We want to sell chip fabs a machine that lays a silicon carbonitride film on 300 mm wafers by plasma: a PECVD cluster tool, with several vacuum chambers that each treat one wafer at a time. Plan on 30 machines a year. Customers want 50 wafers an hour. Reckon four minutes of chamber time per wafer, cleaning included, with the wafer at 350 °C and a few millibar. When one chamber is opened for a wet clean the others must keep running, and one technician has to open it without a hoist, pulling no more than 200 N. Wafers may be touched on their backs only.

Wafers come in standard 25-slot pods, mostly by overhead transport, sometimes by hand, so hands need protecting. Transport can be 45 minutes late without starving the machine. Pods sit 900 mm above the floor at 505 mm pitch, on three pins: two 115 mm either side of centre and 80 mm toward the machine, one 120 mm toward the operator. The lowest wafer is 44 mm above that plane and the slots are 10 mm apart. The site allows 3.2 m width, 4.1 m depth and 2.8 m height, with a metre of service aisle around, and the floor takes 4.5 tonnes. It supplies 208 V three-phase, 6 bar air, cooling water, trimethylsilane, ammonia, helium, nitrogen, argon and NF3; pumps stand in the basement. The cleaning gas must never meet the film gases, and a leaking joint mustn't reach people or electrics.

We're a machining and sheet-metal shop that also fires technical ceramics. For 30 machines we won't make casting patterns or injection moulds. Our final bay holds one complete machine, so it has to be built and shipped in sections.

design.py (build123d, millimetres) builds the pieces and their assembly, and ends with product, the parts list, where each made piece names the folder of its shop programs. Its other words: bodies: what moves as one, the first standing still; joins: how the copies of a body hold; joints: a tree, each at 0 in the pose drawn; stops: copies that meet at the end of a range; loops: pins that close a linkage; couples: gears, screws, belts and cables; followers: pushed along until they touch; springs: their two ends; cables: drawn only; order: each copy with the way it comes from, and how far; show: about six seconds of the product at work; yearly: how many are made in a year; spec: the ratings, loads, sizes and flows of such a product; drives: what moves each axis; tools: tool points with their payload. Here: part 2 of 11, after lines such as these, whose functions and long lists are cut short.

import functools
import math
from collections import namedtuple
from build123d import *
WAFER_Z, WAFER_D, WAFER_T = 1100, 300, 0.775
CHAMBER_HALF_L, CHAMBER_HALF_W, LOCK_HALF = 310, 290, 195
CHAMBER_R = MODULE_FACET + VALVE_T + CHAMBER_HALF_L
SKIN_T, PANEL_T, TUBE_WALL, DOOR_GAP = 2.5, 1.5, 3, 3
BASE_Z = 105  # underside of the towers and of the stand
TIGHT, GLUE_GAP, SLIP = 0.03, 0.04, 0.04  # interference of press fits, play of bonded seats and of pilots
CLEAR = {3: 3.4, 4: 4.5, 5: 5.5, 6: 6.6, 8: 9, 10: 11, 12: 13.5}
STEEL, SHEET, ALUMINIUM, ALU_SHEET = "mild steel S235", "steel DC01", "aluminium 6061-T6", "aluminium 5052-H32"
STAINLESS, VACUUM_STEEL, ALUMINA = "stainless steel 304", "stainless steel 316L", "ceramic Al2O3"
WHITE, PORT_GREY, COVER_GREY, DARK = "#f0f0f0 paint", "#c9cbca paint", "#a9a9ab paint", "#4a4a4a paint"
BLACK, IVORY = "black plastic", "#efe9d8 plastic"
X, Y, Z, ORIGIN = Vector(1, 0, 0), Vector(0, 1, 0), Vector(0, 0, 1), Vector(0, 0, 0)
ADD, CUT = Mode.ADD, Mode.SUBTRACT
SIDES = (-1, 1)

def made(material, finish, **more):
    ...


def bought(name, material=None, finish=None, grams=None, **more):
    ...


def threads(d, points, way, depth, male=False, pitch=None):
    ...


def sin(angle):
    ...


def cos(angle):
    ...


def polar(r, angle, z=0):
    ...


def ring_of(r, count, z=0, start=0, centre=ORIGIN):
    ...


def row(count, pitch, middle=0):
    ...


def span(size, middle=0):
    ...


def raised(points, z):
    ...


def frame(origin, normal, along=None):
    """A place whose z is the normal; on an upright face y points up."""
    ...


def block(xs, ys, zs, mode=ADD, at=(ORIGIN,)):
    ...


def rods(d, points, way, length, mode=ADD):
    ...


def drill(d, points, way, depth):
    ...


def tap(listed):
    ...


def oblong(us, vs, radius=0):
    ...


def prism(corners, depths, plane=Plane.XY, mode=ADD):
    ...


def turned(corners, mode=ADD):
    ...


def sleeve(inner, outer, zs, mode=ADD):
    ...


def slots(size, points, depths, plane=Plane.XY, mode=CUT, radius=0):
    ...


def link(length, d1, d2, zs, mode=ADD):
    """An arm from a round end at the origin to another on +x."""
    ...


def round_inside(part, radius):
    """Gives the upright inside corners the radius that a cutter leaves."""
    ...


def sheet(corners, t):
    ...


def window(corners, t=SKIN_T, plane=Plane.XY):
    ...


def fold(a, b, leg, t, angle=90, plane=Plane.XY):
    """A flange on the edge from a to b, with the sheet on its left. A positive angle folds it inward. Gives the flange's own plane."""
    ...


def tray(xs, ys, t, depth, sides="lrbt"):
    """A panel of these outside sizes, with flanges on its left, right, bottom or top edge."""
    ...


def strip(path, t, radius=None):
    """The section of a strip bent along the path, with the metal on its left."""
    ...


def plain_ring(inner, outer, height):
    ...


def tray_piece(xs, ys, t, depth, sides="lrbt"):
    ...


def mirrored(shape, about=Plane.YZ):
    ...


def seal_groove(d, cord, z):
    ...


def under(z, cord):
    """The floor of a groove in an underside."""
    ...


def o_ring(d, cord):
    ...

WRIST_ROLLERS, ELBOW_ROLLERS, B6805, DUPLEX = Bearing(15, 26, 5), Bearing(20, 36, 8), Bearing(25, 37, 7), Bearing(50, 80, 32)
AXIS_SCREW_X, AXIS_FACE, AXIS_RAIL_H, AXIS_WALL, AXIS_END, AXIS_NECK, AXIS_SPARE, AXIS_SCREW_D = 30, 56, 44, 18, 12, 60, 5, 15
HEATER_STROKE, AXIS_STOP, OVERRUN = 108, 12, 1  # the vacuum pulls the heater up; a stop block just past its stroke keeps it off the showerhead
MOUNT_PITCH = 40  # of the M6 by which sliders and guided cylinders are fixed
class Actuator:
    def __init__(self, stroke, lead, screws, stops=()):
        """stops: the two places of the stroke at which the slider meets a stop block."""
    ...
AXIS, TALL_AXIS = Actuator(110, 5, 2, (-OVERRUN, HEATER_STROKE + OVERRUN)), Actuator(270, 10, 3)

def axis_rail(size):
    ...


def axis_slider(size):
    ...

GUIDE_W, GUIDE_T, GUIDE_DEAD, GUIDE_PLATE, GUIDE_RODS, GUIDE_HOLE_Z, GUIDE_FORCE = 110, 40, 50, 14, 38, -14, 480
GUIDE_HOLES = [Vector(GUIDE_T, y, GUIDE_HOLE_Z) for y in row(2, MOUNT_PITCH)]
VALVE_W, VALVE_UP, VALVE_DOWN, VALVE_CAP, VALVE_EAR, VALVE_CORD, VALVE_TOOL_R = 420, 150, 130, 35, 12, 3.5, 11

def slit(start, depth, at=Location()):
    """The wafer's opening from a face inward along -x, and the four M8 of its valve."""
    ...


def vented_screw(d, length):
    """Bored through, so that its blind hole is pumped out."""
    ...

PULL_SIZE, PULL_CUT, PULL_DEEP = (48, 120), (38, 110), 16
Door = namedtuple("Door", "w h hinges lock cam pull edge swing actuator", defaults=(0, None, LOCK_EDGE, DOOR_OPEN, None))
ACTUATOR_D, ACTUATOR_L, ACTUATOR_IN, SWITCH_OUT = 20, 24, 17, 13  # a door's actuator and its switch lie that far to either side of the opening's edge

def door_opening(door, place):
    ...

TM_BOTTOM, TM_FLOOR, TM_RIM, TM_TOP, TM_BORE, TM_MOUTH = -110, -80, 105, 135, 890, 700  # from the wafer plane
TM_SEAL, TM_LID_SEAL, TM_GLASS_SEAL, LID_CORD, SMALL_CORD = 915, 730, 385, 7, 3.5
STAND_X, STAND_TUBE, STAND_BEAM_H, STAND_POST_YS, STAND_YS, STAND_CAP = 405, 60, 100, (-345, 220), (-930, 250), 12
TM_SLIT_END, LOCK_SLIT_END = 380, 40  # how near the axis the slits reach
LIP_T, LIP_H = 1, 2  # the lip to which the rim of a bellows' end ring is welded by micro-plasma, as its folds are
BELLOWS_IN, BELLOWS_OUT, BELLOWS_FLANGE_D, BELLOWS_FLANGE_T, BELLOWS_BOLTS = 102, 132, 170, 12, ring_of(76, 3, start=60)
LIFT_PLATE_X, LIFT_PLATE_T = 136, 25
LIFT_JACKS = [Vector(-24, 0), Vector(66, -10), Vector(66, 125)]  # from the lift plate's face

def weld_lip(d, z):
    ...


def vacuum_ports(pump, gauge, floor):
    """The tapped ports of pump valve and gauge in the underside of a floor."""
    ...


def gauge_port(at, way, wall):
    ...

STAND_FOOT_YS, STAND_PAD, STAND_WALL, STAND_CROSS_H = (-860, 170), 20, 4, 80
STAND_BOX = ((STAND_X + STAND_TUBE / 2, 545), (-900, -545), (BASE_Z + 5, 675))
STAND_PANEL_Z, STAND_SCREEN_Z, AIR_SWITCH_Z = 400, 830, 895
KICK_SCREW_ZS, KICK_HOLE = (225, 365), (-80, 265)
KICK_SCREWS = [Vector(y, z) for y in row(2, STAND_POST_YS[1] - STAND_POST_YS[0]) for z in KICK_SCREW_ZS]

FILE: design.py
@made(STEEL, WHITE)
def make_foot_bar():  # ties the beams and takes two feet
    with BuildPart() as part:
        prism(oblong(span(2 * STAND_X + 50), span(80), 4), (0, STAND_PAD))
        drill(20, [X * x for x in row(2, 2 * STAND_X)], Z, STAND_PAD)
    return part.part


STAND_BAY = (STAND_POST_YS[0] + STAND_TUBE / 2, STAND_POST_YS[1] - STAND_TUBE / 2)


@made(SHEET, WHITE)
def make_stand_kick_panel():
    with BuildPart() as part:
        sheet(oblong(span(STAND_BAY[1] - STAND_BAY[0] + 2 * STAND_TUBE), (BASE_Z + STAND_BEAM_H, STAND_PANEL_Z), 3), SKIN_T)
        drill(CLEAR[5], KICK_SCREWS, -Z, SKIN_T)
        drill(25, [KICK_HOLE], -Z, SKIN_T)
    return part.part


@made(SHEET, DARK)
def make_stand_screen():
    return tray_piece(span(STAND_BAY[1] - STAND_BAY[0]), (STAND_PANEL_Z, STAND_SCREEN_Z), PANEL_T, 20)


@made(SHEET, WHITE)
def make_stand_cable_tray():
    with BuildPart() as part:
        tray(span(STAND_BAY[1] - STAND_BAY[0]), (STAND_SCREEN_Z, STAND_SCREEN_Z + 60), PANEL_T, 40, "bt")
        slots((20, 7), [(x, y) for x in row(14, 34) for y in row(2, 20, STAND_SCREEN_Z + 30)], (-PANEL_T, 0))
    return part.part


@made(SHEET, WHITE)
def make_valve_box():  # holds the valve terminal of gates, pedestals and pump valves
    return tray_piece(STAND_BOX[1], STAND_BOX[2], PANEL_T, STAND_BOX[0][1] - STAND_BOX[0][0])


@bought("digital pressure switch 24 V, 10 bar, stud M5", "abs", "#6a6f6a plastic", 90, threads=threads(5, [ORIGIN], -Z, 8, True))
def make_pressure_switch():
    with BuildPart() as part:
        prism(oblong(span(50), span(60), 4), (0, 40))
        slots((36, 44), [(0, 0)], (39, 40))
        rods(5, [ORIGIN], -Z, 8)
    return part.part


# Load lock: its two slits lie 75 degrees to either side of its x axis, so that one body serves both sides.
LOCK_SLIT_ANGLE, LOCK_BOTTOM, LOCK_FLOOR, LOCK_RIM, LOCK_BORE, LOCK_LID_D, LOCK_LID_T, LOCK_SEAL = 75, -80, -40, 60, 320, 384, 20, 340
LOCK_PINS, PIN_TOP, PIN_D = [polar(110, a) for a in (0, 150, 210)], -4, 4
LOCK_LID_BOLTS, LOCK_PUMP_AT, LOCK_GAUGE_AT, LOCK_BACK = ring_of(182, 3), polar(115, 40, LOCK_BOTTOM), polar(115, -40, LOCK_BOTTOM), -200
LOCK_PIN_D, PIN_DEEP, LOCK_RELIEF_AT = 5, 10, Vector(-90, 0, LOCK_LID_T)
HAND_VALVE_AT, HAND_VALVE_T, HAND_VALVE_L = Vector(LOCK_BACK, 0, 30), 34, 60  # shuts off the lock's nitrogen for service
LOCK_OUTLINE = [(c.X, c.Y) for s in SIDES for e in SIDES for c in [polar(LOCK_HALF, s * LOCK_SLIT_ANGLE) + polar(e * VALVE_W / 2, s * LOCK_SLIT_ANGLE + 90)]] + [(LOCK_BACK, 150), (LOCK_BACK, -150)]
PEDESTAL_D, PEDESTAL_ZS, PEDESTAL_STEM, PEDESTAL_END = 310, (-36, -16), 40, -150
CHANNEL_R, CHANNEL_W, CHANNEL_DEEP, CHANNEL_COVER_D, CHANNEL_COVER_T, STEM_WATER = 85, 8, 7, 200, 6, [Y * y for y in row(2, 15)]  # 2 l/min take 450 W at a rise of 3.2 K
SMALL_BELLOWS, LOCK_FLANGE_D, LOCK_FLANGE_BOLTS, LOCK_CAP_T = (46, 72), 110, ring_of(46, 2, start=90), 14
LOCK_FLANGE_SEAL, STEM_SEAL, FINE_CORD, STEM_BORE, STEM_HEAD_BORE_L = 60, 33, 2, 6.8, 64
LOCK_HANGER_X, LOCK_HANGER_T = -GUIDE_T / 2 - 50, 20
LOCK_CYLINDER_Z = PEDESTAL_END - LOCK_CAP_T - GUIDE_PLATE
STEM_SCREWS, UNION_D, UNION_L = [X * x for x in row(2, 23)], 12, 26  # the water's two unions pass through the arm and seat on the stem
# The vent's jet strikes a baffle under the lid and leaves all round its rim, outside the wafer's edge: 60 slm at 0.26 m/s.
LOCK_PLUG, BAFFLE_D, BAFFLE_T, BAFFLE_GAP, BAFFLE_SCREWS = 20, 308, 4, 4, ring_of(120, 3)


@made(ALUMINIUM, "aluminium")
def make_lock_body():
    with BuildPart() as part:
        prism(LOCK_OUTLINE, (LOCK_BOTTOM, LOCK_RIM))
        drill(LOCK_BORE, [Z * LOCK_FLOOR], Z, LOCK_RIM - LOCK_FLOOR)
        for s in SIDES:
            slit(LOCK_HALF, LOCK_HALF - LOCK_SLIT_END, Rot(Z=s * LOCK_SLIT_ANGLE))
        seal_groove(LOCK_SEAL, LID_CORD, LOCK_RIM)
        drill(6, raised(LOCK_LID_BOLTS, LOCK_RIM), -Z, 16)
        drill(PIN_D, raised(LOCK_PINS, LOCK_FLOOR), -Z, PIN_DEEP)
        drill(PEDESTAL_STEM + 4, [Z * LOCK_BOTTOM], Z, LOCK_FLOOR - LOCK_BOTTOM)
        drill(6, raised(LOCK_FLANGE_BOLTS, LOCK_BOTTOM), Z, 16)
        drill(8, [(LOCK_HANGER_X - LOCK_HANGER_T / 2, y, LOCK_BOTTOM) for y in row(2, 60)], Z, 20)
        vacuum_ports(LOCK_PUMP_AT, LOCK_GAUGE_AT, LOCK_FLOOR - LOCK_BOTTOM)
        drill(8, [HAND_VALVE_AT], X, 16)
    return part.part


@made(ALUMINIUM, "aluminium")
def make_lock_lid():
    with BuildPart() as part:
        turned([(0, -LOCK_PLUG), (LOCK_BORE / 2 - 1, -LOCK_PLUG, 2), (LOCK_BORE / 2 - 1, 0), (LOCK_LID_D / 2, 0), (LOCK_LID_D / 2, LOCK_LID_T, 2), (0, LOCK_LID_T)])
        drill(CLEAR[6], LOCK_LID_BOLTS, Z, LOCK_LID_T)
        for at in (Z * LOCK_LID_T, LOCK_RELIEF_AT):  # nitrogen vent and relief
            gauge_port(at, -Z, LOCK_LID_T + LOCK_PLUG)
        drill(5, raised(BAFFLE_SCREWS, -LOCK_PLUG), Z, 12)
    return part.part


@made(ALU_SHEET, "aluminium")
def make_vent_baffle():
    with BuildPart() as part:
        rods(BAFFLE_D, [ORIGIN], -Z, BAFFLE_T)
        drill(CLEAR[5], BAFFLE_SCREWS, -Z, BAFFLE_T)
    return part.part


@bought("spacer 10 x 5.3 x 4, stainless", "stainless steel", "stainless steel", 1.8)
def make_baffle_spacer():
    return plain_ring(5.3, 10, BAFFLE_GAP)


@bought("vented cap screw M5 x 16, stainless, silver plated", "stainless steel", "stainless steel", 3.7, threads=threads(5, [ORIGIN], -Z, 16, True))
def make_baffle_screw():
    return vented_screw(5, 16)


@bought("push-in union M8 for tube 6, round body 12 with inside hexagon and FKM sealing ring, water 10 bar", "stainless steel", "stainless steel", 14, threads=threads(8, [ORIGIN], -Z, 8, True))
def make_water_union():
    with BuildPart() as part:
        turned([(2, -8), (4, -8), (4, 0), (UNION_D / 2, 0), (UNION_D / 2, UNION_L, -1), (3, UNION_L), (3, 10), (2, 10)])
    return part.part


@bought("ORING 333x7", "rubber FKM", "black rubber")
def make_lock_seal():
    return o_ring(LOCK_SEAL, LID_CORD)


@made(STAINLESS, "stainless steel")
def make_lock_pin():
    shank = (PIN_D + TIGHT) / 2
    with BuildPart() as part:
        turned([(0, 2 - PIN_DEEP), (shank, 2 - PIN_DEEP, -0.4), (shank, 0), (LOCK_PIN_D / 2, 0), (LOCK_PIN_D / 2, PIN_TOP - LOCK_FLOOR, 2), (0, PIN_TOP - LOCK_FLOOR)])
    return part.part


def water_channel():
    """The middle line of the pedestal's channel: out from one bore of the stem, once round and back to the other."""
    start, end = STEM_WATER
    x = math.sqrt(CHANNEL_R ** 2 - end.Y ** 2)
    return Wire([Edge.make_line(start, start + X * x), Edge.make_three_point_arc(start + X * x, X * -CHANNEL_R, end + X * x), Edge.make_line(end + X * x, end)])


@made(ALUMINIUM, "#8d8d85 anodised")
def make_cooling_pedestal():
    low, top = PEDESTAL_ZS
    with BuildPart() as part:
        turned([(0, low), (PEDESTAL_D / 2, low, -1), (PEDESTAL_D / 2, top + 2), (WAFER_D / 2 + 2.5, top + 2), (WAFER_D / 2 + 0.5, top), (0, top)])
        drill(CHANNEL_COVER_D, [Z * low], Z, CHANNEL_COVER_T)
        extrude(Pos(Z=low + CHANNEL_COVER_T) * Face(water_channel().offset_2d(CHANNEL_W / 2)), CHANNEL_DEEP, dir=Z, mode=CUT)
        drill(LOCK_PIN_D + 2, raised(LOCK_PINS, low), Z, top - low)
    return part.part


@made(ALUMINIUM, "#8d8d85 anodised")
def make_pedestal_stem():  # its head is brazed in and shuts the channel
    low, r = PEDESTAL_ZS[0], CHANNEL_COVER_D / 2 - 0.05
    with BuildPart() as part:
        turned([(0, PEDESTAL_END), (PEDESTAL_STEM / 2, PEDESTAL_END, -0.3), (PEDESTAL_STEM / 2, low, 1), (r, low), (r, low + CHANNEL_COVER_T, -0.5), (0, low + CHANNEL_COVER_T)])
        seal_groove(STEM_SEAL, FINE_CORD, under(PEDESTAL_END, FINE_CORD))
        drill(STEM_BORE, raised(STEM_WATER, PEDESTAL_END), Z, low + CHANNEL_COVER_T - PEDESTAL_END)
        drill(CHANNEL_W, raised(STEM_WATER, low + CHANNEL_COVER_T), -Z, STEM_HEAD_BORE_L)
        drill(8, raised(STEM_WATER, PEDESTAL_END), Z, 16)
        drill(5, raised(STEM_SCREWS, PEDESTAL_END), Z, 16)
    return part.part


@bought("ORING 31x2", "rubber FKM", "black rubber")
def make_stem_seal():
    return o_ring(STEM_SEAL, FINE_CORD)


@bought("ORING 56.5x3.5", "rubber FKM", "black rubber")
def make_lock_flange_seal():
    return o_ring(LOCK_FLANGE_SEAL, SMALL_CORD)


@made(VACUUM_STEEL, "stainless steel")
def make_lock_bellows_flange():
    with BuildPart() as part:
        sleeve(SMALL_BELLOWS[0], LOCK_FLANGE_D, (-BELLOWS_FLANGE_T, 0))
        weld_lip(SMALL_BELLOWS[1], -BELLOWS_FLANGE_T)
        seal_groove(LOCK_FLANGE_SEAL, SMALL_CORD, 0)
        drill(CLEAR[6], LOCK_FLANGE_BOLTS, -Z, BELLOWS_FLANGE_T)
    return part.part


LOCK_BELLOWS_L = LOCK_BOTTOM - BELLOWS_FLANGE_T - LIP_H - PEDESTAL_END


@made(VACUUM_STEEL, "stainless steel")
def make_lock_bellows():
    return plain_ring(*SMALL_BELLOWS, LOCK_BELLOWS_L)


PEDESTAL_BOLTS = [Vector(LOCK_HANGER_X + GUIDE_T / 2, y) for y in row(2, MOUNT_PITCH)]


@made(VACUUM_STEEL, "stainless steel")
def make_pedestal_arm():  # its round end lets the pump valve's side port swing past as the valve is screwed in
    back, half = LOCK_HANGER_X + 4, 40
    with BuildPart() as part:
        prism([(back, -half, 8), (half, -half, 38), (half, half, 38), (back, half, 8)], (-LOCK_CAP_T, 0))
        drill(CLEAR[6], PEDESTAL_BOLTS, -Z, LOCK_CAP_T)
        drill(CLEAR[5], STEM_SCREWS, -Z, LOCK_CAP_T)
        drill(UNION_D + 1, STEM_WATER, -Z, LOCK_CAP_T)
    return part.part


def hanger(ys, length, t, bolt_ys):
    """A plate that hangs under a chamber by two M8, reached through windows."""
    prism(oblong(ys, (-length, 0)), (0, t), Plane.YZ)
    slots((24, 55), [(y, -15 - 27.5) for y in bolt_ys], (0, t), Plane.YZ, radius=6)
    drill(CLEAR[8], [(t / 2, y, 0) for y in bolt_ys], -Z, 15)


@made(ALUMINIUM, "aluminium")
def make_lock_hanger():
    drop = LOCK_BOTTOM - LOCK_CYLINDER_Z
    with BuildPart() as part:
        hanger(span(GUIDE_W), drop + 60, LOCK_HANGER_T, row(2, 60))
        drill(6, [(0, p.Y, p.Z - drop) for p in GUIDE_HOLES], X, LOCK_HANGER_T)
    return part.part


# Vacuum robot: two coaxial direct drives, each with an elbowed arm
UPPER_ARM, FOREARM, WRIST_HALF, BLADE_REACH, FROG_FOLD, FROG_LIFT, FROG_HEADING = 370, 360, 30, 260, 120, 10, 0
LOW_ARM_ZS, HIGH_ARM_ZS, FOREARM_ZS, WRIST_ZS, BLADE_T = (-64, -42), (-40, -20), (-13, 1), (2, 10), 3
SECTOR_MODULE, SECTOR_TEETH, SECTOR_T, SECTOR_PILOT, SECTOR_D, SECTOR_TAIL_D, SECTOR_SUNK = 1.5, 10, 6, 32, 44, 16, 3.2
SECTOR_BOLTS, SECTOR_THINNED = [X * x for x in (28, 44)], 0.01  # degrees a flank: 0.02 of backlash, 0.06 at the wafer
SHAFT_TOP, ARM_LIP_D, ARM_BOSS_D = -44, 34, 28  # the low arm's lip holds the top bearing's outer ring, the high arm's boss its inner ring; the foot bearing floats
HUB_TOP, HUB_BOTTOM, HUB_D, HUB_CAP_T, HUB_BOLTS = -162, -310, 150, 28, ring_of(66, 3, start=60)
STATOR_D, STATOR_BORE, STATOR_H, ROTOR_D, ROTOR_BORE, ROTOR_H, OUTER_SHAFT_BORE = 115, 76.2, 39, 74, 46, 27, 30
HUB_SEAT, FINE_PITCH, CLAMP_NUT_D, CLAMP_NUT_ZS, HUB_COLLAR = HUB_TOP - DUPLEX.width, 1.5, 85, (5, 13), (96, 14)
HUB_THREAD_ZS, SHAFT_THREAD_ZS, SPANNER_HOLE = (HUB_TOP + HUB_COLLAR[1], HUB_TOP + 4), (HUB_SEAT - 14, HUB_SEAT + 2), 4
CAN_D, CAN_T, CAN_CORD, CAN_SPIGOT, LEAD_HOLE = 76, 0.8, 3, 9, 10
STATOR_ZS = (HUB_BOTTOM + 55, HUB_BOTTOM)
HUB_ROOF = STATOR_ZS[0] + STATOR_H
HUB_LEAD_Z, HUB_LEAD_ANGLES = (STATOR_ZS[0] + STATOR_ZS[1] + STATOR_H) / 2, row(2, 20, -90)  # both stators' leads leave into the room between them, and are drawn out as each slides in
HUB_BELLOWS_L = TM_BOTTOM - BELLOWS_FLANGE_T - LIP_H - HUB_TOP
STEM_BOLTS = ring_of(19, 2, start=90)
SLIDER_X = LIFT_PLATE_X - AXIS_FACE
BLADE_BOLTS = [Vector(52, y) for y in row(2, 36)]
FRAMELESS = "frameless torque motor 115 x 25, 3.7 N m, 48 V, vacuum rotor with encoder"


def wrist_reach(fold):
    return UPPER_ARM * cos(fold) + math.sqrt(FOREARM ** 2 - (UPPER_ARM * sin(fold) - WRIST_HALF) ** 2)


def fold_for(reach):
    """The arms' angle from the heading at which the wafer's centre lies at that radius."""
    r = math.hypot(reach - BLADE_REACH, WRIST_HALF)
    return math.degrees(math.asin(WRIST_HALF / r) + math.acos((UPPER_ARM ** 2 + r * r - FOREARM ** 2) / (2 * UPPER_ARM * r)))


@made(VACUUM_STEEL, "stainless steel")
def make_bellows_flange():
    with BuildPart() as part:
        sleeve(BELLOWS_IN, BELLOWS_FLANGE_D, (-BELLOWS_FLANGE_T, 0))
        weld_lip(BELLOWS_OUT, -BELLOWS_FLANGE_T)
        seal_groove(BELLOWS_IN + 16, SMALL_CORD, 0)
        drill(CLEAR[6], BELLOWS_BOLTS, -Z, BELLOWS_FLANGE_T)
    return part.part


@bought("ORING 114.5x3.5", "rubber FKM", "black rubber")
def make_bellows_flange_seal():
    return o_ring(BELLOWS_IN + 16, SMALL_CORD)


@made(VACUUM_STEEL, "stainless steel")
def make_hub_bellows():
    return plain_ring(BELLOWS_IN, BELLOWS_OUT, HUB_BELLOWS_L)


@made(VACUUM_STEEL, "stainless steel", threads=threads(CLAMP_NUT_D, [Z * HUB_THREAD_ZS[0]], -Z, HUB_THREAD_ZS[0] - HUB_THREAD_ZS[1], pitch=FINE_PITCH))
def make_hub_housing():
    bore, gland, (top, end) = (STATOR_D + GLUE_GAP) / 2, CAN_D / 2 + 2.3, HUB_THREAD_ZS
    collar = [(HUB_COLLAR[0] / 2, HUB_TOP), (HUB_COLLAR[0] / 2, top, -0.5), (CLAMP_NUT_D / 2, top), (CLAMP_NUT_D / 2, end), (CLAMP_NUT_D / 2 - 0.8, end), (CLAMP_NUT_D / 2 - 0.8, HUB_TOP + 0.5)]
    with BuildPart() as part:
        turned([(bore, HUB_BOTTOM, -1), (HUB_D / 2, HUB_BOTTOM, -1), (HUB_D / 2, HUB_ROOF), (BELLOWS_OUT / 2 + 2, HUB_ROOF + 8), (BELLOWS_OUT / 2 + 2, HUB_TOP), *collar, (DUPLEX.outside / 2, HUB_TOP - 1.2), (DUPLEX.outside / 2, HUB_SEAT),
                (36, HUB_SEAT), (36, HUB_ROOF + CAN_SPIGOT + 1), (CAN_D / 2 + 0.05, HUB_ROOF + CAN_SPIGOT + 1), (CAN_D / 2 + 0.05, HUB_ROOF + 4), (gland, HUB_ROOF + 4), (gland, HUB_ROOF), (bore, HUB_ROOF)])
        drill(6, raised(HUB_BOLTS, HUB_BOTTOM), Z, 16)
        for angle in HUB_LEAD_ANGLES:
            drill(LEAD_HOLE, [polar(HUB_D / 2, angle, HUB_LEAD_Z)], -polar(1, angle), 25)
    return part.part


@made("bronze CuAl10", "bronze", threads=threads(CLAMP_NUT_D, [Z * CLAMP_NUT_ZS[0]], Z, CLAMP_NUT_ZS[1] - CLAMP_NUT_ZS[0], True, FINE_PITCH))
def make_bearing_clamp():  # holds the hub bearing's outer rings on their shoulder; bronze doesn't seize in the stainless thread
    (low, top), nose, bore = CLAMP_NUT_ZS, DUPLEX.outside / 2 - 0.5, 33
    with BuildPart() as part:
        turned([(bore, 0), (nose, 0, -0.5), (nose, low), (CLAMP_NUT_D / 2, low, -1), (CLAMP_NUT_D / 2, top), (bore, top)])
        drill(SPANNER_HOLE, raised(ring_of(37, 2), top), -Z, 5)
    return part.part


@bought("shaft lock nut KM10, M50 x 1.5, self-locking, stainless", "stainless steel", "stainless steel", 150, threads=threads(DUPLEX.bore, [ORIGIN], -Z, 11, pitch=FINE_PITCH))
def make_shaft_nut():  # preloads the hub bearing's inner rings
    with BuildPart() as part:
        turned([(DUPLEX.bore / 2, -11), (35, -11), (35, -3), (29.5, 0), (DUPLEX.bore / 2, 0)])
        with PolarLocations(35, 4):
            Box(5, 6, 30, mode=CUT)
    return part.part


@bought("ORING 76x3", "rubber FKM", "black rubber")
def make_can_seal():
    return o_ring(CAN_D + CAN_CORD, CAN_CORD)


@made(VACUUM_STEEL, "stainless steel")
def make_hub_can():  # the thin wall that keeps the windings in air, with the hub's floor
    wall, top, seat = CAN_D / 2 - CAN_T, HUB_ROOF - HUB_BOTTOM + CAN_SPIGOT, B6805.outside / 2 - 0.005  # seat K6
    with BuildPart() as part:
        turned([(0, -HUB_CAP_T), (HUB_D / 2, -HUB_CAP_T, -1), (HUB_D / 2, 0), (CAN_D / 2, 0), (CAN_D / 2, top - 1.5), (CAN_D / 2 - 0.4, top), (wall, top), (wall, 0),
                (seat, 0, -0.5), (seat, -B6805.width), (16, -B6805.width), (16, -10), (0, -10)])
        drill(CLEAR[6], HUB_BOLTS, -Z, HUB_CAP_T)
        drill(11, raised(HUB_BOLTS, -HUB_CAP_T), Z, 10)
        drill(6, raised(STEM_BOLTS, -HUB_CAP_T), Z, 14)
    return part.part


@bought(FRAMELESS, "steel and copper", "#b06a3a plastic", 950)
def make_ring_stator():
    return plain_ring(STATOR_BORE, STATOR_D, STATOR_H)


@bought(FRAMELESS, "steel and magnets", "steel", 420)
def make_ring_rotor():
    return plain_ring(ROTOR_BORE, ROTOR_D, ROTOR_H)


ROTOR_ZS = [z + (STATOR_H - ROTOR_H) / 2 for z in STATOR_ZS]


@made(STAINLESS, "stainless steel", threads=threads(DUPLEX.bore, [Z * SHAFT_THREAD_ZS[0]], Z, SHAFT_THREAD_ZS[1] - SHAFT_THREAD_ZS[0], True, FINE_PITCH))
def make_outer_shaft():
    r, seat, top = DUPLEX.bore / 2, (ROTOR_BORE - GLUE_GAP) / 2, SHAFT_TOP
    with BuildPart() as part:
        turned([(OUTER_SHAFT_BORE / 2, ROTOR_ZS[0]), (seat, ROTOR_ZS[0], -1), (seat, SHAFT_THREAD_ZS[0]), (r, SHAFT_THREAD_ZS[0], -1), (r, HUB_TOP), (r + 4, HUB_TOP),
                (r + 4, LOW_ARM_ZS[0]), (r, LOW_ARM_ZS[0]), (r, top, -1), (B6805.outside / 2, top, -0.5),
                (B6805.outside / 2, top - B6805.width), (OUTER_SHAFT_BORE / 2, top - B6805.width)])
    return part.part


@made(STAINLESS, "stainless steel")
def make_inner_shaft():
    r, low, seat, collar = B6805.bore / 2, HUB_BOTTOM - B6805.width, SHAFT_TOP - B6805.width, (ROTOR_BORE - GLUE_GAP) / 2
    with BuildPart() as part:
        turned([(0, low), (r, low, -0.5), (r, HUB_BOTTOM), (r + 1.5, HUB_BOTTOM), (r + 1.5, ROTOR_ZS[1]), (collar, ROTOR_ZS[1], -0.5), (collar, ROTOR_ZS[1] + ROTOR_H), (r + 1, ROTOR_ZS[1] + ROTOR_H, 1),
                (r + 1, seat), (r, seat), (r, HIGH_ARM_ZS[1], -1), (0, HIGH_ARM_ZS[1])])
    return part.part


ARM_CLAMP_X, ARM_CLAMP_W, ARM_SLIT, ELBOW_SHANK, WRIST_SHANK = -48, 28, 2, 16, 12
FOREARM_T, FOREARM_Z, BEARING_LIP = FOREARM_ZS[1] - FOREARM_ZS[0], sum(FOREARM_ZS) / 2, 2
ELBOW_SEAT, WRIST_SEAT, ELBOW_BOSS, WRIST_BOSS = FOREARM_Z - ELBOW_ROLLERS.width / 2, FOREARM_Z + WRIST_ROLLERS.width / 2, 24, 18


def upper_arm(bore, zs):
    with BuildPart() as part:
        link(UPPER_ARM, 76, 44, zs)
        block((ARM_CLAMP_X - 10, -30), span(ARM_CLAMP_W), zs)
        round_inside(part, 6)
        rods(38, [(UPPER_ARM, 0, zs[0])], Z, HIGH_ARM_ZS[1] - zs[0])
        rods(ELBOW_BOSS, [(UPPER_ARM, 0, zs[0])], Z, ELBOW_SEAT - zs[0])
        if zs[0] < SHAFT_TOP:
            drill(bore, [Z * zs[0]], Z, SHAFT_TOP - zs[0])
            drill(ARM_LIP_D, [Z * SHAFT_TOP], Z, zs[1] - SHAFT_TOP)
        else:
            rods(ARM_BOSS_D, [Z * SHAFT_TOP], Z, zs[0] - SHAFT_TOP)
            drill(bore, [Z * SHAFT_TOP], Z, zs[1] - SHAFT_TOP)
        block((ARM_CLAMP_X - 10, 0), span(ARM_SLIT), (LOW_ARM_ZS[0], zs[1]), CUT)
        drill(CLEAR[6], [(ARM_CLAMP_X, 0, sum(zs) / 2)], Y, ARM_CLAMP_W)
        drill(6, [(ARM_CLAMP_X, 0, sum(zs) / 2)], -Y, ARM_CLAMP_W)
        drill(ELBOW_SHANK, [(UPPER_ARM, 0, ELBOW_SEAT)], -Z, ELBOW_SEAT - zs[0])
    return part.part


@made(ALUMINIUM, "aluminium")
def make_low_arm():
    return upper_arm(DUPLEX.bore, LOW_ARM_ZS)


@made(ALUMINIUM, "aluminium")
def make_high_arm():
    return upper_arm(B6805.bore, HIGH_ARM_ZS)


def bearing_pin(size, head, shank, length):
    """Pressed into a boss, whose face lies on z = 0, it holds the bearing's inner ring under its head."""
    r = (shank + TIGHT) / 2
    with BuildPart() as part:
        turned([(0, -length), (r, -length, -0.8), (r, 0), (size.bore / 2, 0, -0.5), (size.bore / 2, size.width), (head / 2, size.width), (head / 2, size.width + 2, -0.5), (0, size.width + 2)])
    return part.part


@made(STAINLESS, "stainless steel")
def make_elbow_pin():
    return bearing_pin(ELBOW_ROLLERS, ELBOW_BOSS, ELBOW_SHANK, 28)


def fore_angle(fold):
    return math.degrees(math.asin((UPPER_ARM * sin(fold) - WRIST_HALF) / FOREARM))


def sector(phase):
    """Involute teeth about the wrist pin; phase is the share of a pitch by which a tooth stands off the line of centres."""
    step, base = 360 * SECTOR_MODULE / (2 * WRIST_HALF), WRIST_HALF * cos(20)
    involute = lambda r: math.degrees(math.tan(a := math.acos(min(base / r, 1))) - a)
    flank = [(r, step / 4 - SECTOR_THINNED + involute(WRIST_HALF) - involute(r)) for r in (WRIST_HALF + k * SECTOR_MODULE for k in (-1.25, 0, 1))]
    first = 90 + fore_angle(FROG_FOLD) + step * (phase - SECTOR_TEETH // 2 - 1)
    flanks = [[polar(r, first + k * step + s * half) for r, half in flank[::-s]] for k in range(SECTOR_TEETH) for s in SIDES]
    lands = map(Edge.make_line, [ORIGIN] + [f[-1] for f in flanks], [f[0] for f in flanks] + [ORIGIN])
    return Face(Wire([*lands, *[Edge.make_three_point_arc(*f) for f in flanks]]))


Circlip = namedtuple("Circlip", "t bore groove width")
CIRCLIPS = {WRIST_ROLLERS: Circlip(1.2, 22, 27.2, 1.3), ELBOW_ROLLERS: Circlip(1.5, 31, 38, 1.6)}  # grooves to DIN 472


def circlip(size):
    clip = CIRCLIPS[size]
    with BuildPart() as part:
        sleeve(clip.bore, clip.groove, (0, clip.t))
        block((0, clip.groove), span(size.outside / 4), (0, clip.t), CUT)
    return part.part


@bought("bore circlip 26 x 1.2 without lugs, stainless", "stainless spring steel 301", "stainless steel", 2)
def make_wrist_circlip():
    return circlip(WRIST_ROLLERS)


@bought("bore circlip 36 x 1.5 without lugs, stainless", "stainless spring steel 301", "stainless steel", 4)
def make_elbow_circlip():
    return circlip(ELBOW_ROLLERS)


def forearm_seats(up):
    """Place, size and way in of each bearing."""
    return (0, WRIST_ROLLERS, -up), (FOREARM, ELBOW_ROLLERS, up)


def forearm(up):
    """From the wrist pin along +x to the elbow. Each bearing's outer ring lies between a lip and a circlip; the sector sits on a pilot in a rebate underneath."""
    under_face = Z * -up * FOREARM_T / 2
    with BuildPart() as part:
        link(FOREARM, 40, 48, span(FOREARM_T))
        block((-SECTOR_D, SECTOR_BOLTS[-1].X + SECTOR_TAIL_D / 2 + 1), span(2 * SECTOR_D), (under_face.Z, under_face.Z + up * SECTOR_T), CUT)
        rods(SECTOR_PILOT - SLIP, [under_face], Z * up, SECTOR_T)
        drill(CLEAR[3], [p - under_face for p in SECTOR_BOLTS], Z * -up, FOREARM_T)
        drill(6, [p - under_face for p in SECTOR_BOLTS], Z * -up, SECTOR_SUNK)
        for x, size, way in forearm_seats(up):
            drill(CIRCLIPS[size].groove, [(x, 0, -way * size.width / 2)], Z * -way, CIRCLIPS[size].width)
            drill(size.outside, [(x, 0, -way * FOREARM_T / 2)], Z * way, (FOREARM_T + size.width) / 2)
            drill(size.outside - 2 * BEARING_LIP, [(x, 0, -FOREARM_T / 2)], Z, FOREARM_T)
    return part.part


@made(ALUMINIUM, "aluminium")
def make_left_forearm():
    return forearm(1)


@made(ALUMINIUM, "aluminium")
def make_right_forearm():
    return forearm(-1)


def wrist_sector(phase):
    with BuildPart() as part:
        link(SECTOR_BOLTS[-1].X, SECTOR_D, SECTOR_TAIL_D, span(SECTOR_T))
        extrude(sector(phase), SECTOR_T / 2, dir=Z, both=True)
        drill(SECTOR_PILOT, [Z * -SECTOR_T / 2], Z, SECTOR_T)
        drill(3, raised(SECTOR_BOLTS, -SECTOR_T / 2), Z, SECTOR_T)
    return part.part


@made("stainless steel 17-4PH", "dark grey steel")
def make_left_sector():  # hardened, and coated with diamond-like carbon to run dry in vacuum
    return wrist_sector(0)


@made("stainless steel 17-4PH", "dark grey steel")
def make_right_sector():
    return wrist_sector(0.5)


@made(STAINLESS, "stainless steel")
def make_wrist_pin():
    return bearing_pin(WRIST_ROLLERS, WRIST_BOSS, WRIST_SHANK, WRIST_ZS[1] - WRIST_SEAT)


@made(ALUMINIUM, "aluminium")
def make_wrist_plate():
    pins = [(0, y, WRIST_SEAT) for y in row(2, 2 * WRIST_HALF)]
    with BuildPart() as part:
        prism(oblong((-20, 66), span(2 * WRIST_HALF + 36), 12), WRIST_ZS)
        rods(WRIST_BOSS, pins, Z, WRIST_ZS[0] - WRIST_SEAT)
        drill(WRIST_SHANK, pins, Z, WRIST_ZS[1] - WRIST_SEAT)
        drill(4, raised(BLADE_BOLTS, WRIST_ZS[0]), Z, 8)
    return part.part


def blade_plate():
    """Its fork passes round the aligner's chuck and the far lift pin."""
    half = [(40, 30, 4), (130, 30, 20), (190, 62, 20), (BLADE_REACH + 110, 62, 6), (BLADE_REACH + 110, 36, 6), (BLADE_REACH - 40, 36, 30)]
    prism([(x, -y, r) for x, y, r in half] + half[::-1], (-BLADE_T, 0))
    drill(CLEAR[4], BLADE_BOLTS, -Z, BLADE_T)


@made(ALUMINA, IVORY)
def make_blade():  # in vacuum friction holds the wafer, to 0.3 g; turning with the arms folded asks 0.13 g
    with BuildPart() as part:
        blade_plate()
    return part.part


# One lift serves the heater and the vacuum robot. Its heights count from the chamber's underside.
# The bellows pulls with 1090 N. That tilts ribbed plate and arm by 0.4 mrad, the same at each pump-down
LIFT_PLATE_YS, LIFT_AXIS_Z, LIFT_ARM_Z, LIFT_ARM_D, LIFT_ARM_T, LIFT_ARM_WEB = (-50, 165), -377, -282, 136, 20, 26
LEAD_PLUG_D = 24  # of the heater's leads, which pass through the lift arm
LIFT_PLATE_XS, LIFT_HEAD_ZS, LIFT_RIB, LIFT_LOW, JACK_D, JACK_L = (-44, 85), (-28, -3), 20, LIFT_AXIS_Z - 5, 20, 38
LIFT_POCKET = oblong((LIFT_PLATE_YS[0] + LIFT_RIB, LIFT_PLATE_YS[1] - LIFT_RIB), (LIFT_LOW - 20, LIFT_HEAD_ZS[0]), 11)
CUP_CYLINDER_Y, CUP_CYLINDER_Z = 105, -161
LIFT_ARM_BOLTS = [Vector(SLIDER_X - LIFT_ARM_WEB, 0, LIFT_AXIS_Z + AXIS_SPARE + AXIS.slider / 2 - LIFT_ARM_Z + p.Z) for p in AXIS.slider_holes]
# The vacuum robot takes only a short piece of the stroke. Stop blocks just past its ends keep the arms off the gates and the floor, and the bellows within its range.
FROG_LIFT_TOP = HUB_BOTTOM - HUB_CAP_T - TM_BOTTOM - LIFT_ARM_Z
SHORT_AXIS = Actuator(AXIS.stroke, AXIS.lead, len(AXIS.slider_holes), (FROG_LIFT_TOP - FROG_LIFT - OVERRUN, FROG_LIFT_TOP + OVERRUN))


@bought(SHORT_AXIS.name, "steel", "grey steel", 5540, threads=threads(8, SHORT_AXIS.rail_holes, X, 14))
def make_short_axis_rail():
    return axis_rail(SHORT_AXIS)


@bought(SHORT_AXIS.name, "bearing steel", "ground steel", 900, threads=threads(6, SHORT_AXIS.slider_holes, -X, 14))
def make_short_axis_slider():
    return axis_slider(SHORT_AXIS)


@bought("hollow levelling screw M20 x 1.5 x 38, bore 11, stainless", "stainless steel", "stainless steel", 75, threads=threads(JACK_D, [ORIGIN], -Z, JACK_L - 7, True, FINE_PITCH))
def make_levelling_screw():  # the screw that passes through it locks it
    with BuildPart() as part:
        rods(JACK_D, [ORIGIN], -Z, JACK_L)
        prism(ring_of(13.8, 6), (-JACK_L, 7 - JACK_L))
        drill(CLEAR[10], [ORIGIN], -Z, JACK_L)
    return part.part


JACK_THREADS = threads(JACK_D, raised(LIFT_JACKS, LIFT_HEAD_ZS[1]), -Z, LIFT_HEAD_ZS[1] - LIFT_HEAD_ZS[0], pitch=FINE_PITCH)


@made(ALUMINIUM, "aluminium", threads=JACK_THREADS)
def make_lift_plate():
    with BuildPart() as part:
        block((0, LIFT_PLATE_XS[1]), LIFT_PLATE_YS, (LIFT_LOW, LIFT_HEAD_ZS[1]))
        block(LIFT_PLATE_XS, LIFT_PLATE_YS, LIFT_HEAD_ZS)
        prism(LIFT_POCKET, (LIFT_PLATE_T, LIFT_PLATE_XS[1]), Plane.YZ, CUT)
        tap(JACK_THREADS)
        drill(CLEAR[8], [p + Z * LIFT_AXIS_Z for p in AXIS.rail_holes], X, LIFT_PLATE_T)
        drill(6, [(0, CUP_CYLINDER_Y + p.Y, CUP_CYLINDER_Z + p.Z) for p in GUIDE_HOLES], X, LIFT_PLATE_T)
    return part.part


@made(VACUUM_STEEL, "stainless steel")
def make_lift_arm():
    with BuildPart() as part:
        rods(LIFT_ARM_D, [ORIGIN], -Z, LIFT_ARM_T)
        block((0, SLIDER_X), span(48), (-LIFT_ARM_T, 0))
        round_inside(part, 11)
        block((SLIDER_X - LIFT_ARM_WEB, SLIDER_X), span(48), (-80, 0))
        drill(LEAD_PLUG_D + 1, [ORIGIN], -Z, LIFT_ARM_T)
        drill(CLEAR[6], STEM_BOLTS, -Z, LIFT_ARM_T)
        drill(CLEAR[6], LIFT_ARM_BOLTS, X, LIFT_ARM_WEB)
    return part.part


# ================================================================ Process module: tower
# Its x runs outward from the transfer chamber's axis. Near is the side at -y.
TOWER_FRONT, TOWER_BACK, TOWER_HALF, TOWER_TOP, CABINET_HALF, CABINET_TOP = 605, 1405, 405, 2500, 305, 1070
DUCT_X, DUCT_TOP, POST_X, POST_IN, EAR_X, EAR_Z, HEAD_Z, RACK_Z = 1150, 1235, 1200, 355, 1060, 1915, 2120, 1965
BASE_T, DECK_T, DECK_OPENING, ELECTRICS_X, RAIL_Z = 15, 20, 490, CHAMBER_R + CHAMBER_HALF_L, 420
BODY_BOTTOM, BODY_FLOOR, BODY_TOP = -120, -90, 122  # of the chamber, from the wafer plane
DECK_Z, INSIDE_HALF, WALL_TOP = WAFER_Z + BODY_BOTTOM, CABINET_HALF - SKIN_T, TOWER_TOP - SKIN_T
BODY_BOLTS = [Vector(-268, 0), *[Vector(210, y) for y in row(2, 536)]]  # three points, so that the deck can't warp the chamber
NOSE = [(EAR_X - 0.6, TOWER_HALF), (645, CABINET_HALF), (603, 263)]
TOWER_FEET = [Vector(x, s * y) for x, y in ((700, 265), (1378, 375)) for s in SIDES]

FRONT_CASTOR_XS, REAR_CASTOR_X, CASTOR_OUT, LUG_W = {-1: 663, 1: 790}, 1349, 45, 70  # the far front castor clears the next module's
TOWER_CASTORS = [Vector(x, s * (y + CASTOR_OUT)) for s in SIDES for x, y in ((FRONT_CASTOR_XS[s], CABINET_HALF), (REAR_CASTOR_X, TOWER_HALF))]
SILL_Z, SHELF_X, SHELF_ZS, SHELF_SLOT, SHELF_SLOT_Z = 240, 1388, (905, 1090), (207, 262), 1010
SLEEVE, SLEEVE_AT, SLEEVE_L = 100, (1149, 2020), 130
GAUGE_X, GAUGE_Z, GAUGE_HOLE = 803, 2221, 68
HATCH_XS, HATCH_HALF, HATCH_PULL_XS, HATCH_SCREW_XS = (668, 1381), 262, (750, 1287), (695, 1342)
SIDE_PANEL, SIDE_PULL, SIDE_SCREW = ((650, 1140), (200, 1020)), (900, 876), (900, 993)
GAS_TRAY, GAS_TRAY_DEPTH, GAS_TRAY_R = ((630, 1000), span(470)), 70, 35
# Tray and hood, seam-welded at every corner and edge, shut every gas joint off from the electrics. The site's extraction draws 30 m3/h in at the hood's slots (720 mm2)
# and under its rim (260 mm2 at most), which leaves the box 110 to 210 Pa under the room
HOOD_HALF, HOOD_H, HOOD_FOOT, HOOD_SLOT, SPIGOT_D, SPIGOT_L, SPIGOT_AT, EXTRACTION_AT = 150, 105, 28, (40, 3), 32, 40, Vector(890, 205), Vector(1230, 345)
HOOD_SCREWS = [Vector(sum(GAS_TRAY[0]) / 2, y) for y in row(2, 2 * HOOD_HALF + HOOD_FOOT + 2)]
GAS_ENTRIES, GAS_EXITS = [Vector(x, 200 + 15 * (k % 2)) for k, x in enumerate(row(6, 9, 660))], [Vector(951, y) for y in row(2, 420)]
GAS_LEADS, GAUGE_TAP, PILOT_TUBES, PILOT_ISLAND_AT = Vector(900, -205), Vector(820, -205), Vector(770, -205), Vector(735, -262, HEAD_Z)
ISLAND_W, ISLAND_H, ISLAND_T, ISLAND_EAR, ISLAND_SCREWS = 130, 70, 50, 6, [X * x for x in row(2, 144)]  # valve islands
PLUG_BOX, PLUG_BOX_DEPTH, PLUG_WINDOW = (span(524), (1974, 2110)), 55, (span(510), (1984, 2100))  # 80 of room behind the generator
COMPUTER_Z, COMPUTER_H, COMPUTER_DEEP, GENERATOR_Z, GENERATOR_H, GENERATOR_DEEP = 2250, 177, 400, 2013.5, 88, 320
RACK_W, RACK_HOLES, RACK_BODY, RACK_WALL_Z, RACK_SCREW_L = 483, 465, 432, RACK_Z - 10, 9  # 19 inch rack
MANIFOLD_X, MANIFOLD_W, MANIFOLD_H, CLEAN_YS, DEPOSIT_YS = 935, 50, 20, (-108, -37), (-35, 108)
MANIFOLD_BOLTS = [Vector(41, y) for y0, y1 in (CLEAN_YS, DEPOSIT_YS) for y in (y0 + 16, y1 - 16)]
GASES = ("NF3", "Ar", "N2", "He", "NH3", "trimethylsilane")  # in the order of the ports
GAS_PORTS, STICK_FOOT = [Vector(16, y, MANIFOLD_H) for y in row(len(GASES), 36)], Vector(-220, 0, -MANIFOLD_H)
LINE_YS, LINE_X, ENTRY_CUT = row(6, 30), 1240, (24, 176)  # where the lid's lines pass the shelf
EXHAUST_AT, CHAMBER_GAUGE_AT, ISO63_BORE, ISO63_D = Vector(-70, -165), Vector(-70, 165, BODY_BOTTOM), 70, 130
FLOW_SWITCH_AT, FLOW_SWITCH_H, WATER_PORT = Vector(1290, 290, BASE_Z + BASE_T), 95, 16  # M16 x 1.5
WALL_HOSE_XS, WALL_HOSE_Y, LEAK_AT, LEAK_H = (1100, 1125), 265, Vector(1000, 190, BASE_Z + BASE_T), 24
EXHAUST_BOLTS = ring_of(55, 4, start=45)

HEAD_DOOR = Door(270, 290, (-97, 97), (240.5, 0), pull=(185, 0))
NOSE_DOOR = Door(464, 325, (-104, 104), (434.5, 0), pull=(385, 0))
DUCT_DOOR = Door(190, 790, (-270, 270), (135, -367), -90, actuator=(170.5, ACTUATOR_IN - 395))
WIDE_DOOR = Door(425, SHELF_ZS[0] - SILL_Z, (-224, 224), (395.5, 138), actuator=(385, 22 - (SHELF_ZS[0] - SILL_Z) / 2))
NARROW_DOOR = Door(275, SHELF_ZS[0] - SILL_Z, (-224, 224), (245.5, -120), pull=(212, -22), actuator=(235, (SHELF_ZS[0] - SILL_Z) / 2 - 22))
HEAD_DOOR_AT, DUCT_DOOR_AT, NOSE_DOOR_Z, REAR_DOOR_Z = (1093.5, 2310), (1350.5, 625), 2312.5, (SILL_Z + SHELF_ZS[0]) / 2
DUCT_BULGE, DUCT_BULGE_AT, DUCT_PULL = (148, 700, 30), (111, 40), (44, -55)
WIDE_BULGE, WIDE_BULGE_AT, WIDE_PULL = (340, 300, 20), (205, -22), (138, 55)
NARROW_BULGE, NARROW_BULGE_AT = (215, 155, 20), (142, -217)
DUCT_SWITCH, SIDE_SWITCH = Vector(DUCT_DOOR_AT[0] - DUCT_DOOR.actuator[0], DUCT_DOOR_AT[1] + DUCT_DOOR.h / 2 + SWITCH_OUT), Vector(780, SIDE_PANEL[1][0] - SWITCH_OUT)
METER_AT, METER_CUT, DOOR_SWITCH_AT, DOOR_SWITCH_CUT = (112, 277), (72, 22), (185, 277), (22, 26)


def nose_path():
    return NOSE + [(x, -y) for x, y in NOSE[::-1]]


def gauge_place(side):
    along = (Vector(NOSE[0]) - Vector(NOSE[1])).normalized()
    y = NOSE[1][1] + (GAUGE_X - NOSE[1][0]) * along.Y / along.X
    return frame((GAUGE_X, side * y, GAUGE_Z), (-along.Y, side * along.X, 0))


@made(STEEL, WHITE)
def make_tower_base():
    half = [(TOWER_FRONT + SKIN_T, INSIDE_HALF, 4), (DUCT_X + SKIN_T, INSIDE_HALF), (DUCT_X + SKIN_T, TOWER_HALF - SKIN_T), (TOWER_BACK - SKIN_T, TOWER_HALF - SKIN_T, 4)]
    with BuildPart() as part:
        prism([(x - CHAMBER_R, s * y, *r) for s in SIDES for x, y, *r in half[::-s]], (0, BASE_T))
        slots((LUG_W, 110), [(p.X - CHAMBER_R, p.Y - math.copysign(27, p.Y)) for p in TOWER_CASTORS], (0, BASE_T), mode=ADD, radius=6)  # the feet of the castors' brackets
        drill(16, [p - X * CHAMBER_R for p in TOWER_CASTORS], Z, BASE_T)
        drill(20, [p - X * CHAMBER_R for p in TOWER_FEET], Z, BASE_T)
        drill(ISO63_D + 10, [EXHAUST_AT], Z, BASE_T)
        drill(WATER_PORT, [FLOW_SWITCH_AT - X * CHAMBER_R - Z * BASE_Z], -Z, BASE_T)
        drill(SPIGOT_D + 8, [EXTRACTION_AT - X * CHAMBER_R], Z, BASE_T)
        slots((56, 30), [(sum(WALL_HOSE_XS) / 2 - CHAMBER_R, s * WALL_HOSE_Y) for s in SIDES], (0, BASE_T), radius=12)
        drill(5, [LEAK_AT - X * CHAMBER_R - Z * BASE_Z], -Z, BASE_T)
        slots((120, 480), [(400, 0)], (0, BASE_T), radius=20)  # services come up through the floor
    return part.part


@made(STEEL, WHITE)
def make_castor_bracket():  # the upright; it ends under the side panel, so that this comes off
    x, top = LUG_W / 2, SIDE_PANEL[1][0] - 2 - BASE_Z - BASE_T
    with BuildPart() as part:
        sheet([(-x, 0), (x, 0), (x, top, 8), (-x, top, 8)], BASE_T)
    return part.part


@made(STEEL, WHITE)
def make_electrics_plate():  # also carries the deck; the lifts are reached through its window
    with BuildPart() as part:
        tray(span(2 * INSIDE_HALF), (BASE_Z + BASE_T, DECK_Z - DECK_T), 4, 50, "lr")
        window(oblong(span(500), (600, 930), 30), 4)
    return part.part


@made(STEEL, WHITE)
def make_tower_deck():
    with BuildPart() as part:
        prism(oblong((TOWER_FRONT + SKIN_T - CHAMBER_R, CHAMBER_HALF_L), span(2 * INSIDE_HALF), 4), (-DECK_T, 0))
        slots((DECK_OPENING, DECK_OPENING), [(0, 0)], (-DECK_T, 0), radius=30)
        drill(CLEAR[10], BODY_BOLTS, -Z, DECK_T)
    return part.part


def lug_notch(x):
    window(oblong(span(LUG_W + 0.5, x), (BASE_Z, BASE_Z + BASE_T + 0.25)))


STRUT_ROOM = 14  # the lid's strut passes the duct's top


def cabinet_side(side):
    """The side of the lower cabinet with half of its front; at the back it turns out into the front of the duct."""
    (x0, x1), (z0, z1), t = *SIDE_PANEL, SKIN_T
    start, end, top, reach = TOWER_FRONT + 2 * t, DUCT_X - t, CABINET_TOP - 2 * t, TOWER_HALF - CABINET_HALF - 2 * t
    with BuildPart() as part:
        sheet([(start, BASE_Z), (end, BASE_Z), (end, top), (start + 2 * t, top), (start + 2 * t, DECK_Z), (start, DECK_Z)], t)
        fold((start, DECK_Z), (start, BASE_Z), CABINET_HALF - 2 * t - 0.25, t)
        fold((end, top), (start + 2 * t, top), CABINET_HALF - CHAMBER_HALF_W - 1 - 2 * t, t)
        duct = fold((end, BASE_Z), (end, top), reach, t, -90)
        fold((top - BASE_Z, -reach), (top - BASE_Z, -STRUT_ROOM), POST_X - DUCT_X - 2 * t, t, plane=duct)
        lug_notch(FRONT_CASTOR_XS[side])
        if side < 0:
            window(oblong((x0 + 15, x1 - 15), (z0, DECK_Z - DECK_T - 5), 3))
            drill(5, [SIDE_SCREW, SIDE_SWITCH], -Z, t)
    return part.part


@made(SHEET, WHITE)
def make_near_cabinet_side():
    return cabinet_side(-1)


@made(SHEET, WHITE)
def make_far_cabinet_side():
    return mirrored(cabinet_side(1))


@made(SHEET, WHITE)
def make_side_panel():
    (x0, x1), (z0, z1) = SIDE_PANEL
    half = min(SIDE_PULL[0] - x0, x1 - SIDE_PULL[0])
    with BuildPart() as part:
        sheet([(-half, z0), (23 - half, z0), (23 - half, z0 + 2 * PANEL_T), (half - 23, z0 + 2 * PANEL_T), (half - 23, z0), (half, z0), (half, z1), (-half, z1)], PANEL_T)
        fold((25 - half, z0 + 2 * PANEL_T), (half - 25, z0 + 2 * PANEL_T), 12, PANEL_T)  # stands on the opening's sill
        slots(PULL_CUT[::-1], [(0, SIDE_PULL[1])], (-PANEL_T, 0))
        drill(CLEAR[5], [(0, SIDE_SCREW[1])], -Z, PANEL_T)
    return part.part


def tower_side(head_door=False, duct_door=False):
    back = TOWER_BACK - 2 * SKIN_T
    with BuildPart() as part:
        sheet([(DUCT_X, BASE_Z), (back, BASE_Z), (back, WALL_TOP), (EAR_X, WALL_TOP), (EAR_X, EAR_Z, 50), (POST_X, EAR_Z), (POST_X, DUCT_TOP), (DUCT_X, DUCT_TOP)], SKIN_T)
        fold((back, BASE_Z), (back, WALL_TOP), TOWER_HALF - POST_IN - 2 * SKIN_T, SKIN_T)
        if head_door:
            door_opening(HEAD_DOOR, Pos(HEAD_DOOR_AT))
        if duct_door:
            door_opening(DUCT_DOOR, Pos(DUCT_DOOR_AT) * Rot(Z=180))
            drill(5, [DUCT_SWITCH], -Z, SKIN_T)
        slots((SLEEVE, SLEEVE), [SLEEVE_AT], (-SKIN_T, 0), radius=6)
        lug_notch(REAR_CASTOR_X)
    return part.part


@made(SHEET, WHITE)
def make_near_tower_side():
    return tower_side(head_door=True, duct_door=True)


@made(SHEET, WHITE)
def make_far_tower_side():
    return mirrored(tower_side())


@made(SHEET, WHITE)
def make_left_near_tower_side():
    return tower_side(duct_door=True)


@made(SHEET, WHITE)
def make_left_far_tower_side():  # the last module is left-handed: its head door and its gauge lie on the far side, toward the operator
    return mirrored(tower_side(head_door=True))


@made(SHEET, WHITE)
def make_post_liner():
    with BuildPart() as part:
        prism(strip([(0, TOWER_HALF - SKIN_T - POST_IN), (0, 0), (TOWER_BACK - SKIN_T - POST_X, 0)], SKIN_T), span(RACK_Z - SHELF_ZS[0]))
    return part.part


@made(SHEET, WHITE)
def make_post_box():  # covers the lines that rise in the post
    return tray_piece(span(140), (SHELF_ZS[1], 1250), PANEL_T, POST_IN - CABINET_HALF, "lrt")


MULLION_Y, MULLION_W, MULLION_DEPTH, CAM_SLOT = WIDE_DOOR.w - POST_IN + 5, 10, 25, ((75, 190), (-12, -SKIN_T))
SILL_SWITCHES = [Vector(s * (POST_IN - DOOR_GAP / 2 - door.actuator[0]), SILL_Z, -MULLION_DEPTH - 15) for s, door in zip(SIDES, (WIDE_DOOR, NARROW_DOOR))]  # one for each door


@made(SHEET, WHITE)
def make_rear_sill():
    with BuildPart() as part:
        tray(span(2 * POST_IN), (BASE_Z, SILL_Z), SKIN_T, 55, "t")
        drill(5, SILL_SWITCHES, -Y, SKIN_T)
    return part.part


@made(STEEL, WHITE)
def make_door_mullion():
    with BuildPart() as part:
        block(span(MULLION_W), span(WIDE_DOOR.h), (-MULLION_DEPTH, 0))
        prism(oblong(*CAM_SLOT, 4.5), span(MULLION_W), Plane.YZ, CUT)
    return part.part


def shelf_path():
    inner, outer = SHELF_SLOT
    return [(outer, SHELF_SLOT_Z), (inner, SHELF_SLOT_Z), (inner, SHELF_ZS[1])]


SHELF_L = SHELF_X - SKIN_T - CHAMBER_R - CHAMBER_HALF_L - 5
SHELF_OPENING, SHELF_SCREW, SIGHT_X, SIGHT_SLOTS = (span(380), (945, 1075)), Vector(0, 925), 1290, ((-90, 40), (70, 60))
DUCT_FOOT = ((DUCT_X, DUCT_X + 90), (BASE_Z, 225))


@made(STEEL, WHITE)
def make_shelf_front():  # folds back into the shelf's two ends
    t, outer, low, top = SKIN_T, SHELF_SLOT[1], *SHELF_ZS
    half, width, drop = [(POST_IN, low), (POST_IN, top - 2 * t), (outer, top - 2 * t), *shelf_path()], POST_IN - outer - 2 * t, top - SHELF_SLOT_Z + PANEL_T - 2 * t
    with BuildPart() as part:
        sheet(half + [(-y, z) for y, z in half[::-1]], t)
        far = fold((POST_IN, top - 2 * t), (POST_IN - width, top - 2 * t), SHELF_L - t, t)
        near = fold((width - POST_IN, top - 2 * t), (-POST_IN, top - 2 * t), SHELF_L - t, t)
        fold((width, t - SHELF_L), (width, -t), drop, t, plane=far)
        fold((0, -t), (0, t - SHELF_L), drop, t, plane=near)
        window(oblong(*SHELF_OPENING, 3))
        drill(5, [SHELF_SCREW], -Z, t)
    return part.part


@made(SHEET, WHITE)
def make_shelf_cover():  # lets the cabinet's warm air out
    half, tongue, low, top = SHELF_SLOT[0], SHELF_OPENING[0][1] - 5, SHELF_ZS[0] + DOOR_GAP, SHELF_OPENING[1][1]
    edge = [(half, low), (half, top), (tongue + 2, top), (tongue + 2, top - 2 * PANEL_T)]
    with BuildPart() as part:
        sheet(edge + [(-y, z) for y, z in edge[::-1]], PANEL_T)
        fold((tongue, top - 2 * PANEL_T), (-tongue, top - 2 * PANEL_T), 12, PANEL_T)  # tucks under the opening's head
        slots((4, 44), [(y, z) for middle in row(2, 205) for y in row(17, 9, middle) for z in row(2, 50, 1000)], (-PANEL_T, 0))
        drill(CLEAR[5], [SHELF_SCREW], -Z, PANEL_T)
    return part.part
